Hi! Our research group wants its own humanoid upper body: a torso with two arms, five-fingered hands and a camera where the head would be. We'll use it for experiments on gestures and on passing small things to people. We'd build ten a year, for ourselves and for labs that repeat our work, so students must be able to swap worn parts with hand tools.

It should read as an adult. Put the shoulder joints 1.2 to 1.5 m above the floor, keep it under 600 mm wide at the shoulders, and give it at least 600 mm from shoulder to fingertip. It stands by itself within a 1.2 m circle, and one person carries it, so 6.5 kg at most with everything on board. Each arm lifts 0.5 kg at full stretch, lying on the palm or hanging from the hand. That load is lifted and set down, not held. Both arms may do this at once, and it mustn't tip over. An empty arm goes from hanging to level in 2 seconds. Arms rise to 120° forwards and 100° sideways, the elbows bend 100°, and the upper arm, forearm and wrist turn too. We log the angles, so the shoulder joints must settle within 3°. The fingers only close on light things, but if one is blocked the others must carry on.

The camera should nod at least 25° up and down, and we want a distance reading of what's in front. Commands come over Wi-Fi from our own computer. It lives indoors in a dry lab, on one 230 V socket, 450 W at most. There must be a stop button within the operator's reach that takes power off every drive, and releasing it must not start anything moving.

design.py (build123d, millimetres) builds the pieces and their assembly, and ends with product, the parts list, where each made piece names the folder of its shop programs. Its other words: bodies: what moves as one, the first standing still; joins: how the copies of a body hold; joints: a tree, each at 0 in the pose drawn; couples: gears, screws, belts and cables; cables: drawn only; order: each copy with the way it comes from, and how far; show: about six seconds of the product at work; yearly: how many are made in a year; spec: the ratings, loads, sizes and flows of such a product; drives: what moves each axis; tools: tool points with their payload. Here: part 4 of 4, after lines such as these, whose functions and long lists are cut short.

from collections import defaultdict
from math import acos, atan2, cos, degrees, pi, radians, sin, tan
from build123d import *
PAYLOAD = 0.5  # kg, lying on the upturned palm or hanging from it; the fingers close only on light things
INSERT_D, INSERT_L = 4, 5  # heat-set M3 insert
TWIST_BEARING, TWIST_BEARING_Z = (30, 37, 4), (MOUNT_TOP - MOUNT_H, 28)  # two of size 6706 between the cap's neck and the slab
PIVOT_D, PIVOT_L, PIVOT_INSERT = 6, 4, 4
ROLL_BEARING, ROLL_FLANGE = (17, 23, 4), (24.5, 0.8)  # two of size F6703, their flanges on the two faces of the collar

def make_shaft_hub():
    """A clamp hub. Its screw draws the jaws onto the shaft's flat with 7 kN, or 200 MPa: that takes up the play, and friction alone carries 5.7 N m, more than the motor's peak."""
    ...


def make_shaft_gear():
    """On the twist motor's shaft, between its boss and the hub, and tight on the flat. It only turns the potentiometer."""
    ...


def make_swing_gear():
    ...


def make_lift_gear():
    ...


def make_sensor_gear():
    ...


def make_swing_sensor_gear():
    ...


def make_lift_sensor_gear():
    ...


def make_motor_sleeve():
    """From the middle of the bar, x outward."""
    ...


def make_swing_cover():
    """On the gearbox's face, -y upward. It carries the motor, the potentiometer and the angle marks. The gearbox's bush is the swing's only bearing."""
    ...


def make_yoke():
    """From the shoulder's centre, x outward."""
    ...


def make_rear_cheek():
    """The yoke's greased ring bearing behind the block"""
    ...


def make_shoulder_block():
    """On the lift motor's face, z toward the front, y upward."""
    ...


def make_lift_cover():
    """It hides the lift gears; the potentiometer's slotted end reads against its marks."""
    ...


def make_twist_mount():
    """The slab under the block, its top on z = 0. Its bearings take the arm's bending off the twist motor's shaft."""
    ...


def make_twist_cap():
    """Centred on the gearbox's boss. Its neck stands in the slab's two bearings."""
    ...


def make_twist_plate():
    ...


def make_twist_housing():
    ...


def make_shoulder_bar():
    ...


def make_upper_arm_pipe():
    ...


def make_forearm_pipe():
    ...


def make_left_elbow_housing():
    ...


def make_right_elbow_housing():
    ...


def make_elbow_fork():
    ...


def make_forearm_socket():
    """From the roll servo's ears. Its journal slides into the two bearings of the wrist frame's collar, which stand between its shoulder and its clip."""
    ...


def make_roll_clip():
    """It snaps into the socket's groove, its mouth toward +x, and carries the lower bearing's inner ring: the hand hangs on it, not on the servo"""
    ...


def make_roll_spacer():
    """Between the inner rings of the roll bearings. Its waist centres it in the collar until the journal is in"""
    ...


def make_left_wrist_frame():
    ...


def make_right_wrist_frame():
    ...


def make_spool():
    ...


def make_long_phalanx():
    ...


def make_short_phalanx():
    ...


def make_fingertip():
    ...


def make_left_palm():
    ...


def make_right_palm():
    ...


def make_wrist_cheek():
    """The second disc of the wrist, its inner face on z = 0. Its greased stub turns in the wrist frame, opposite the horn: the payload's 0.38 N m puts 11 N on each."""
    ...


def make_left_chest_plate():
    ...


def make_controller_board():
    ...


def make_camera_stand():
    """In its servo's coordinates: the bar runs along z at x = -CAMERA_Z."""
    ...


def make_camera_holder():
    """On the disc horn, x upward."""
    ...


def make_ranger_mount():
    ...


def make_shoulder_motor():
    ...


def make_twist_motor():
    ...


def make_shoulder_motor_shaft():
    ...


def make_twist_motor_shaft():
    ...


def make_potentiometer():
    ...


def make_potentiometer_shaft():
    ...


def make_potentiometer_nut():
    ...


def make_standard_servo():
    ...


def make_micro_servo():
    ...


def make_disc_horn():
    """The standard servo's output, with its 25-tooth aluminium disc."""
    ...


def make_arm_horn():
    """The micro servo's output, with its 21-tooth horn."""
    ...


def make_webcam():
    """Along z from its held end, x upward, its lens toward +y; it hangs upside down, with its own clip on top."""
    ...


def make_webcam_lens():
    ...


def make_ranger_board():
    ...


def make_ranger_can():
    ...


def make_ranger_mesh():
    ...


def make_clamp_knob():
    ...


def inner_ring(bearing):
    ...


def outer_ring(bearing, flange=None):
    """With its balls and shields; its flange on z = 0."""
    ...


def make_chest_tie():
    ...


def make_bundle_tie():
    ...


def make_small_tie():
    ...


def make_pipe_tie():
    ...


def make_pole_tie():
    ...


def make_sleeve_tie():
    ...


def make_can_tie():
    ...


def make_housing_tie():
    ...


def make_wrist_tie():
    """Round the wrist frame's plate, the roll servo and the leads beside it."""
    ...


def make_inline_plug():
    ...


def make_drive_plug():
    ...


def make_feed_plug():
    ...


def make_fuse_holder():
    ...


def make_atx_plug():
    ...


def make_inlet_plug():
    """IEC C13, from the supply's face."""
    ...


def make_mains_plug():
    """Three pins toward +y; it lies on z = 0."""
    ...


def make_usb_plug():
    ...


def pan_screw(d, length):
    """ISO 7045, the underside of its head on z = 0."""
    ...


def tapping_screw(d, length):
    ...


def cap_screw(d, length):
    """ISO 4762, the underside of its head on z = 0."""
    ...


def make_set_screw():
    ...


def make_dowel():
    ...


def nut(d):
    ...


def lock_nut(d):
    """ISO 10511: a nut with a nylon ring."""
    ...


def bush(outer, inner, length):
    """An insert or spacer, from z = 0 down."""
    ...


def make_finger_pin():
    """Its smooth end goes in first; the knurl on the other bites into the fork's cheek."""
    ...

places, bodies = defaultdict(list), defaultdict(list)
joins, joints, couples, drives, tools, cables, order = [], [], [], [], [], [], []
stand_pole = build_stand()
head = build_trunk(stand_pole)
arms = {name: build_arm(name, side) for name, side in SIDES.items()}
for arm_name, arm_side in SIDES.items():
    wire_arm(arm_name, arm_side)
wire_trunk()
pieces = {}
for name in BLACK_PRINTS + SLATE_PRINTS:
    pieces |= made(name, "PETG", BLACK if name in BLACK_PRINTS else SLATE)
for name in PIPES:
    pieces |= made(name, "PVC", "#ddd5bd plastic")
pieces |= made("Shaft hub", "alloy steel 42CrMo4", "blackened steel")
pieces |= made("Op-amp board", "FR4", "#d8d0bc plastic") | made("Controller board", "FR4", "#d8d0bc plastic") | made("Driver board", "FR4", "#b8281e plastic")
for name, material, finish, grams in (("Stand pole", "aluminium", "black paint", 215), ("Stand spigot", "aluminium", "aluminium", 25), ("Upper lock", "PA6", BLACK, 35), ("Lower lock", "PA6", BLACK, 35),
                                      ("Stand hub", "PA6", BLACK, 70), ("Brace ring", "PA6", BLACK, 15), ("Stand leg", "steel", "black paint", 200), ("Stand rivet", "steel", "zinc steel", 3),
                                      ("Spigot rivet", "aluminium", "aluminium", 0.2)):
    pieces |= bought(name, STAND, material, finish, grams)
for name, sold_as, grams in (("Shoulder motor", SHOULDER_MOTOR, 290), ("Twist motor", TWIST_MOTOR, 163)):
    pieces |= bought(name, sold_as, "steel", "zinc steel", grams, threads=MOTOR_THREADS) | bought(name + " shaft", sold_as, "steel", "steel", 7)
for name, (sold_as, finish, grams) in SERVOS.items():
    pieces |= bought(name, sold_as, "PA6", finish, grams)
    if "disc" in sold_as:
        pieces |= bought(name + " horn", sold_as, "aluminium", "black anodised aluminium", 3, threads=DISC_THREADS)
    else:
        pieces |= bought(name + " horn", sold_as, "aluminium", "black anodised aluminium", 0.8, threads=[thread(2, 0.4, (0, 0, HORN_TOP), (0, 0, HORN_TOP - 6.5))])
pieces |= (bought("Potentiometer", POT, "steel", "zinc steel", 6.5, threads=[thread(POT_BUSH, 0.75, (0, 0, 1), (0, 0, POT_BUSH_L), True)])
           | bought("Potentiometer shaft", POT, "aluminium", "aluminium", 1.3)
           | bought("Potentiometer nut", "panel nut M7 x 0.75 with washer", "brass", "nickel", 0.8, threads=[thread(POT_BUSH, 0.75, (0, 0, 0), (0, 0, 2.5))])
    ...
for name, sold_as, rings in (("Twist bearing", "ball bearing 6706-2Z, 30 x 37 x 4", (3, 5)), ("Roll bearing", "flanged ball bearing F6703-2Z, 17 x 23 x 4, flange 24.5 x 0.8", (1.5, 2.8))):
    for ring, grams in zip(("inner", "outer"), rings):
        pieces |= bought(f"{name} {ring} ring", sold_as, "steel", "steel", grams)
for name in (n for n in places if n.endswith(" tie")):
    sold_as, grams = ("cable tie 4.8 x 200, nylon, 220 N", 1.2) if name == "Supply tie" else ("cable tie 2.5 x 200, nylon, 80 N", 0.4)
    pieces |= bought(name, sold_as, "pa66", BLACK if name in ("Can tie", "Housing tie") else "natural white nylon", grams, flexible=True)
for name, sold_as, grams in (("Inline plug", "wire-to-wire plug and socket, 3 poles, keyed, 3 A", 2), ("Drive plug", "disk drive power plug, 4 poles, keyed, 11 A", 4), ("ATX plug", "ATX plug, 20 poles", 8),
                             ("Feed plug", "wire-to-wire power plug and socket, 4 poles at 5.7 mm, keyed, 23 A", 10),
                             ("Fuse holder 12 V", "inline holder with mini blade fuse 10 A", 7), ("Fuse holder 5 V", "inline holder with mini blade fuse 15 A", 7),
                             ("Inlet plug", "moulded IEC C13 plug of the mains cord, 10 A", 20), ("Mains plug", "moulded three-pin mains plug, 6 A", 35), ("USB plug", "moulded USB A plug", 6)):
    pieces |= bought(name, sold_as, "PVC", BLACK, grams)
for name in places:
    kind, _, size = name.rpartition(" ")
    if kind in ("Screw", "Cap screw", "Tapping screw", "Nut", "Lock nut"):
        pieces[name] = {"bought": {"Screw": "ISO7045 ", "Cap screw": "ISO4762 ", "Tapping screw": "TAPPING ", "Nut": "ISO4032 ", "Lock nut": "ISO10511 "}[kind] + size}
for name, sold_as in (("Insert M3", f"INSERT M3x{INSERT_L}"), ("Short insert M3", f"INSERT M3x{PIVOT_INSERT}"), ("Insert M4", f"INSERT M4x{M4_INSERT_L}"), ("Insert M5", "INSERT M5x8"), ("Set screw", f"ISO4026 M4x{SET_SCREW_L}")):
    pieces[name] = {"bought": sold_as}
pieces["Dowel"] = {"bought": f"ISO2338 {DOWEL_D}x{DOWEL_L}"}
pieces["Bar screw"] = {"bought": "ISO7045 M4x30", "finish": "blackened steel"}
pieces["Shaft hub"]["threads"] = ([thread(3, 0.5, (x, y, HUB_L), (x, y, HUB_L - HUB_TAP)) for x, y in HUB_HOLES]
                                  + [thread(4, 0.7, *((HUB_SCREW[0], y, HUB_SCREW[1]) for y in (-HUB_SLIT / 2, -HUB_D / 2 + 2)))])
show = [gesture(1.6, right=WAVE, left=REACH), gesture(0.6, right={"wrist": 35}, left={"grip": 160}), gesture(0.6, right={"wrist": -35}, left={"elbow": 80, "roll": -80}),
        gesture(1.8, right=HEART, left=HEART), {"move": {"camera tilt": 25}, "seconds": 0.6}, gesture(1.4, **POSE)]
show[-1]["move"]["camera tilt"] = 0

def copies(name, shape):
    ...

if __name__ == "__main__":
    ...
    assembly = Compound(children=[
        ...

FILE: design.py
        *copies("Tapping screw 2.9x16", tapping_screw(2.9, 16)),  # Tapping screw 2.9x16
        *copies("Left chest plate", make_left_chest_plate()),  # Left chest plate
        *copies("Controller board", make_controller_board()),  # Controller board
        *copies("Chest tie", make_chest_tie()),  # Chest tie
        *copies("Shoulder bar", make_shoulder_bar()),  # Shoulder bar
        *copies("Bar screw", pan_screw(4, 30)),  # Bar screw
        *copies("Nut M5", nut(5)),  # Nut M5
        *copies("Clamp knob", make_clamp_knob()),  # Clamp knob
        *copies("Ranger mount", make_ranger_mount()),  # Ranger mount
        *copies("Ranger board", make_ranger_board()),  # Ranger board
        *copies("Ranger can", make_ranger_can()),  # Ranger can
        *copies("Ranger mesh", make_ranger_mesh()),  # Ranger mesh
        *copies("Tapping screw 2.2x6.5", tapping_screw(2.2, 6.5)),  # Tapping screw 2.2x6.5
        *copies("Tapping screw 2.9x13", tapping_screw(2.9, 13)),  # Tapping screw 2.9x13
        *copies("Camera stand", make_camera_stand()),  # Camera stand
        *copies("Camera servo", make_standard_servo()),  # Camera servo
        *copies("Camera servo horn", make_disc_horn()),  # Camera servo horn
        *copies("Camera holder", make_camera_holder()),  # Camera holder
        *copies("Screw M3x6", pan_screw(3, 6)),  # Screw M3x6
        *copies("Webcam", make_webcam()),  # Webcam
        *copies("Webcam lens", make_webcam_lens()),  # Webcam lens
        *copies("Set screw", make_set_screw()),  # Set screw
        *copies("Motor sleeve", make_motor_sleeve()),  # Motor sleeve
        *copies("Insert M3", bush(INSERT_D, 3, INSERT_L)),  # Insert M3
        *copies("Cap screw M4x30", cap_screw(4, 30)),  # Cap screw M4x30
        *copies("Lock nut M4", lock_nut(4)),  # Lock nut M4
        *copies("Swing cover", make_swing_cover()),  # Swing cover
        *copies("Potentiometer", make_potentiometer()),  # Potentiometer
        *copies("Potentiometer shaft", make_potentiometer_shaft()),  # Potentiometer shaft
        *copies("Potentiometer nut", make_potentiometer_nut()),  # Potentiometer nut
        *copies("Shoulder motor", make_shoulder_motor()),  # Shoulder motor
        *copies("Shoulder motor shaft", make_shoulder_motor_shaft()),  # Shoulder motor shaft
        *copies("Screw M3x16", pan_screw(3, 16)),  # Screw M3x16
        *copies("Screw M3x8", pan_screw(3, 8)),  # Screw M3x8
        *copies("Swing gear", make_swing_gear()),  # Swing gear
        *copies("Swing sensor gear", make_swing_sensor_gear()),  # Swing sensor gear
        *copies("Shaft gear", make_shaft_gear()),  # Shaft gear
        *copies("Sensor gear", make_sensor_gear()),  # Sensor gear
        *copies("Shaft hub", make_shaft_hub()),  # Shaft hub
        *copies("Dowel", make_dowel()),  # Dowel
        *copies("Cap screw M4x10", cap_screw(4, 10)),  # Cap screw M4x10
        *copies("Yoke", make_yoke()),  # Yoke
        *copies("Screw M3x12", pan_screw(3, 12)),  # Screw M3x12
        *copies("Shoulder block", make_shoulder_block()),  # Shoulder block
        *copies("Lift gear", make_lift_gear()),  # Lift gear
        *copies("Lift sensor gear", make_lift_sensor_gear()),  # Lift sensor gear
        *copies("Lift cover", make_lift_cover()),  # Lift cover
        *copies("Twist mount", make_twist_mount()),  # Twist mount
        *copies("Twist bearing inner ring", inner_ring(TWIST_BEARING)),  # Twist bearing inner ring
        *copies("Twist bearing outer ring", outer_ring(TWIST_BEARING)),  # Twist bearing outer ring
        *copies("Cap screw M3x10", cap_screw(3, 10)),  # Cap screw M3x10
        *copies("Screw M3x10", pan_screw(3, 10)),  # Screw M3x10
        *copies("Rear cheek", make_rear_cheek()),  # Rear cheek
        *copies("Twist plate", make_twist_plate()),  # Twist plate
        *copies("Twist motor", make_twist_motor()),  # Twist motor
        *copies("Twist motor shaft", make_twist_motor_shaft()),  # Twist motor shaft
        *copies("Twist housing", make_twist_housing()),  # Twist housing
        *copies("Twist cap", make_twist_cap()),  # Twist cap
        *copies("Screw M3x20", pan_screw(3, 20)),  # Screw M3x20
        *copies("Upper arm pipe", make_upper_arm_pipe()),  # Upper arm pipe
        *copies("Screw M3x30", pan_screw(3, 30)),  # Screw M3x30
        *copies("Lock nut M3", lock_nut(3)),  # Lock nut M3
        *copies("Right elbow housing", make_right_elbow_housing()),  # Right elbow housing
        *copies("Left elbow housing", make_left_elbow_housing()),  # Left elbow housing
        *copies("Short insert M3", bush(INSERT_D, 3, PIVOT_INSERT)),  # Short insert M3
        *copies("Elbow servo", make_standard_servo()),  # Elbow servo
        *copies("Elbow servo horn", make_disc_horn()),  # Elbow servo horn
        *copies("Elbow fork", make_elbow_fork()),  # Elbow fork
        *copies("Pivot sleeve", bush(PIVOT_D, 3.2, PIVOT_L)),  # Pivot sleeve
        *copies("Forearm pipe", make_forearm_pipe()),  # Forearm pipe
        *copies("Right wrist frame", make_right_wrist_frame()),  # Right wrist frame
        *copies("Wrist servo", make_micro_servo()),  # Wrist servo
        *copies("Wrist servo horn", make_arm_horn()),  # Wrist servo horn
        *copies("Tapping screw 2.2x9.5", tapping_screw(2.2, 9.5)),  # Tapping screw 2.2x9.5
        *copies("Grip servo", make_micro_servo()),  # Grip servo
        *copies("Grip servo horn", make_arm_horn()),  # Grip servo horn
        *copies("Forearm socket", make_forearm_socket()),  # Forearm socket
        *copies("Roll bearing inner ring", inner_ring(ROLL_BEARING)),  # Roll bearing inner ring
        *copies("Roll bearing outer ring", outer_ring(ROLL_BEARING, ROLL_FLANGE)),  # Roll bearing outer ring
        *copies("Roll spacer", make_roll_spacer()),  # Roll spacer
        *copies("Roll clip", make_roll_clip()),  # Roll clip
        *copies("Spool", make_spool()),  # Spool
        *copies("Screw M2x6", pan_screw(2, 6)),  # Screw M2x6
        *copies("Right palm", make_right_palm()),  # Right palm
        *copies("Short phalanx", make_short_phalanx()),  # Short phalanx
        *copies("Finger pin", make_finger_pin()),  # Finger pin
        *copies("Fingertip", make_fingertip()),  # Fingertip
        *copies("Long phalanx", make_long_phalanx()),  # Long phalanx
        *copies("Left wrist frame", make_left_wrist_frame()),  # Left wrist frame
        *copies("Left palm", make_left_palm()),  # Left palm
        *copies("Wrist cheek", make_wrist_cheek()),  # Wrist cheek
        *copies("Wrist tie", make_wrist_tie()),  # Wrist tie
        *copies("Sleeve tie", make_sleeve_tie()),  # Sleeve tie
        *copies("Pipe tie", make_pipe_tie()),  # Pipe tie
        *copies("Bundle tie", make_bundle_tie()),  # Bundle tie
        *copies("Small tie", make_small_tie()),  # Small tie
        *copies("Inline plug", make_inline_plug()),  # Inline plug
        *copies("Housing tie", make_housing_tie()),  # Housing tie
        *copies("Can tie", make_can_tie()),  # Can tie
        *copies("ATX plug", make_atx_plug()),  # ATX plug
        *copies("Drive plug", make_drive_plug()),  # Drive plug
        *copies("Feed plug", make_feed_plug()),  # Feed plug
        *copies("Fuse holder 12 V", make_fuse_holder()),  # Fuse holder 12 V
        *copies("Fuse holder 5 V", make_fuse_holder()),  # Fuse holder 5 V
        *copies("Pole tie", make_pole_tie()),  # Pole tie
        *copies("USB plug", make_usb_plug()),  # USB plug
        *copies("Inlet plug", make_inlet_plug()),  # Inlet plug
        *copies("Mains plug", make_mains_plug()),  # Mains plug
    ])

product = {
    "name": "Open-source humanoid upper body",
    "yearly": 10,
    "pieces": pieces,
    "bodies": dict(bodies),
    "joins": joins,
    "joints": joints,
    "couples": couples,
    "drives": drives,
    "tools": tools,
    # Supply: mains cord -> ATX supply, 450 W, fused and earthed; no mains leaves its case. Two leads of two cores climb the pole to the feed plug (23 A a contact) behind the chest.
    #   12 V 20 A -> inline fuse 10 A, 1 mm2 -> each driver board (2.4 A peak, fuse 6 A), yellow and black pair of 0.8 mm2; 4.8 A with all six motors stalled
    #   5 V 20 A -> inline fuse 15 A, 2.5 mm2 -> each op-amp board (6.6 A peak, fuse 7 A) and the controller board (1.7 A peak, fuse 3 A), red and black pairs of 1.3 mm2;
    #     14.9 A for the seconds that all nine servos can stall; an elbow gets 4.7 V while both arms hold their payload
    #   3.3 V is made on the controller board, for the Wi-Fi module and the potentiometers; the supply's own 3.3 V stays on its spare leads
    # Stop station: its closed contact grounds the supply's enable input; struck, or with its lead broken, it cuts every rail. Let go, it starts nothing:
    #   the controller sends no pulses and leaves the driver boards' 12 V switched off until it has read the joints and the operator has armed it.
    # Each arm, in one bundle through the chest plate's slanted slot and over the shoulder:
    #   swing and lift motor (1 A peak), twist motor (0.4 A) <- its DRV8871 on the driver board, 0.5 mm2 pair
    #   swing, lift, twist potentiometer -> its two MCP6002 on the op-amp board, three wires of 0.14 mm2; an eight-core cable takes the pulses and the enable line to the driver board
    #   elbow (3 A, 0.75 mm2), roll, wrist and grip servo (1.2 A each) <- op-amp board, three cores each, each through its own resettable fuse (1.5 and 0.5 A)
    #   a thirteen-core cable joins op-amp and controller board: seven commands, three wipers back, enable, and the potentiometers' 3.3 V and ground
    # Head: camera servo (1.2 A) and ranger <- controller board; the webcam's USB lead goes to the outside computer.
    # Hands: a line from the spool, with an elastic link in it, and an elastic cord to each digit. No brakes and no fans but the supply's own.
    "cables": cables,
    "order": order,
    "show": show,
    "spec": {"grams": 5300,
             "volts": 230, "watts": 450,
             "loads": [{"on": tool["on"], "at": tool["at"], "way": [0, 0, -1], "newtons": 9.81 * PAYLOAD} for tool in tools]},
}
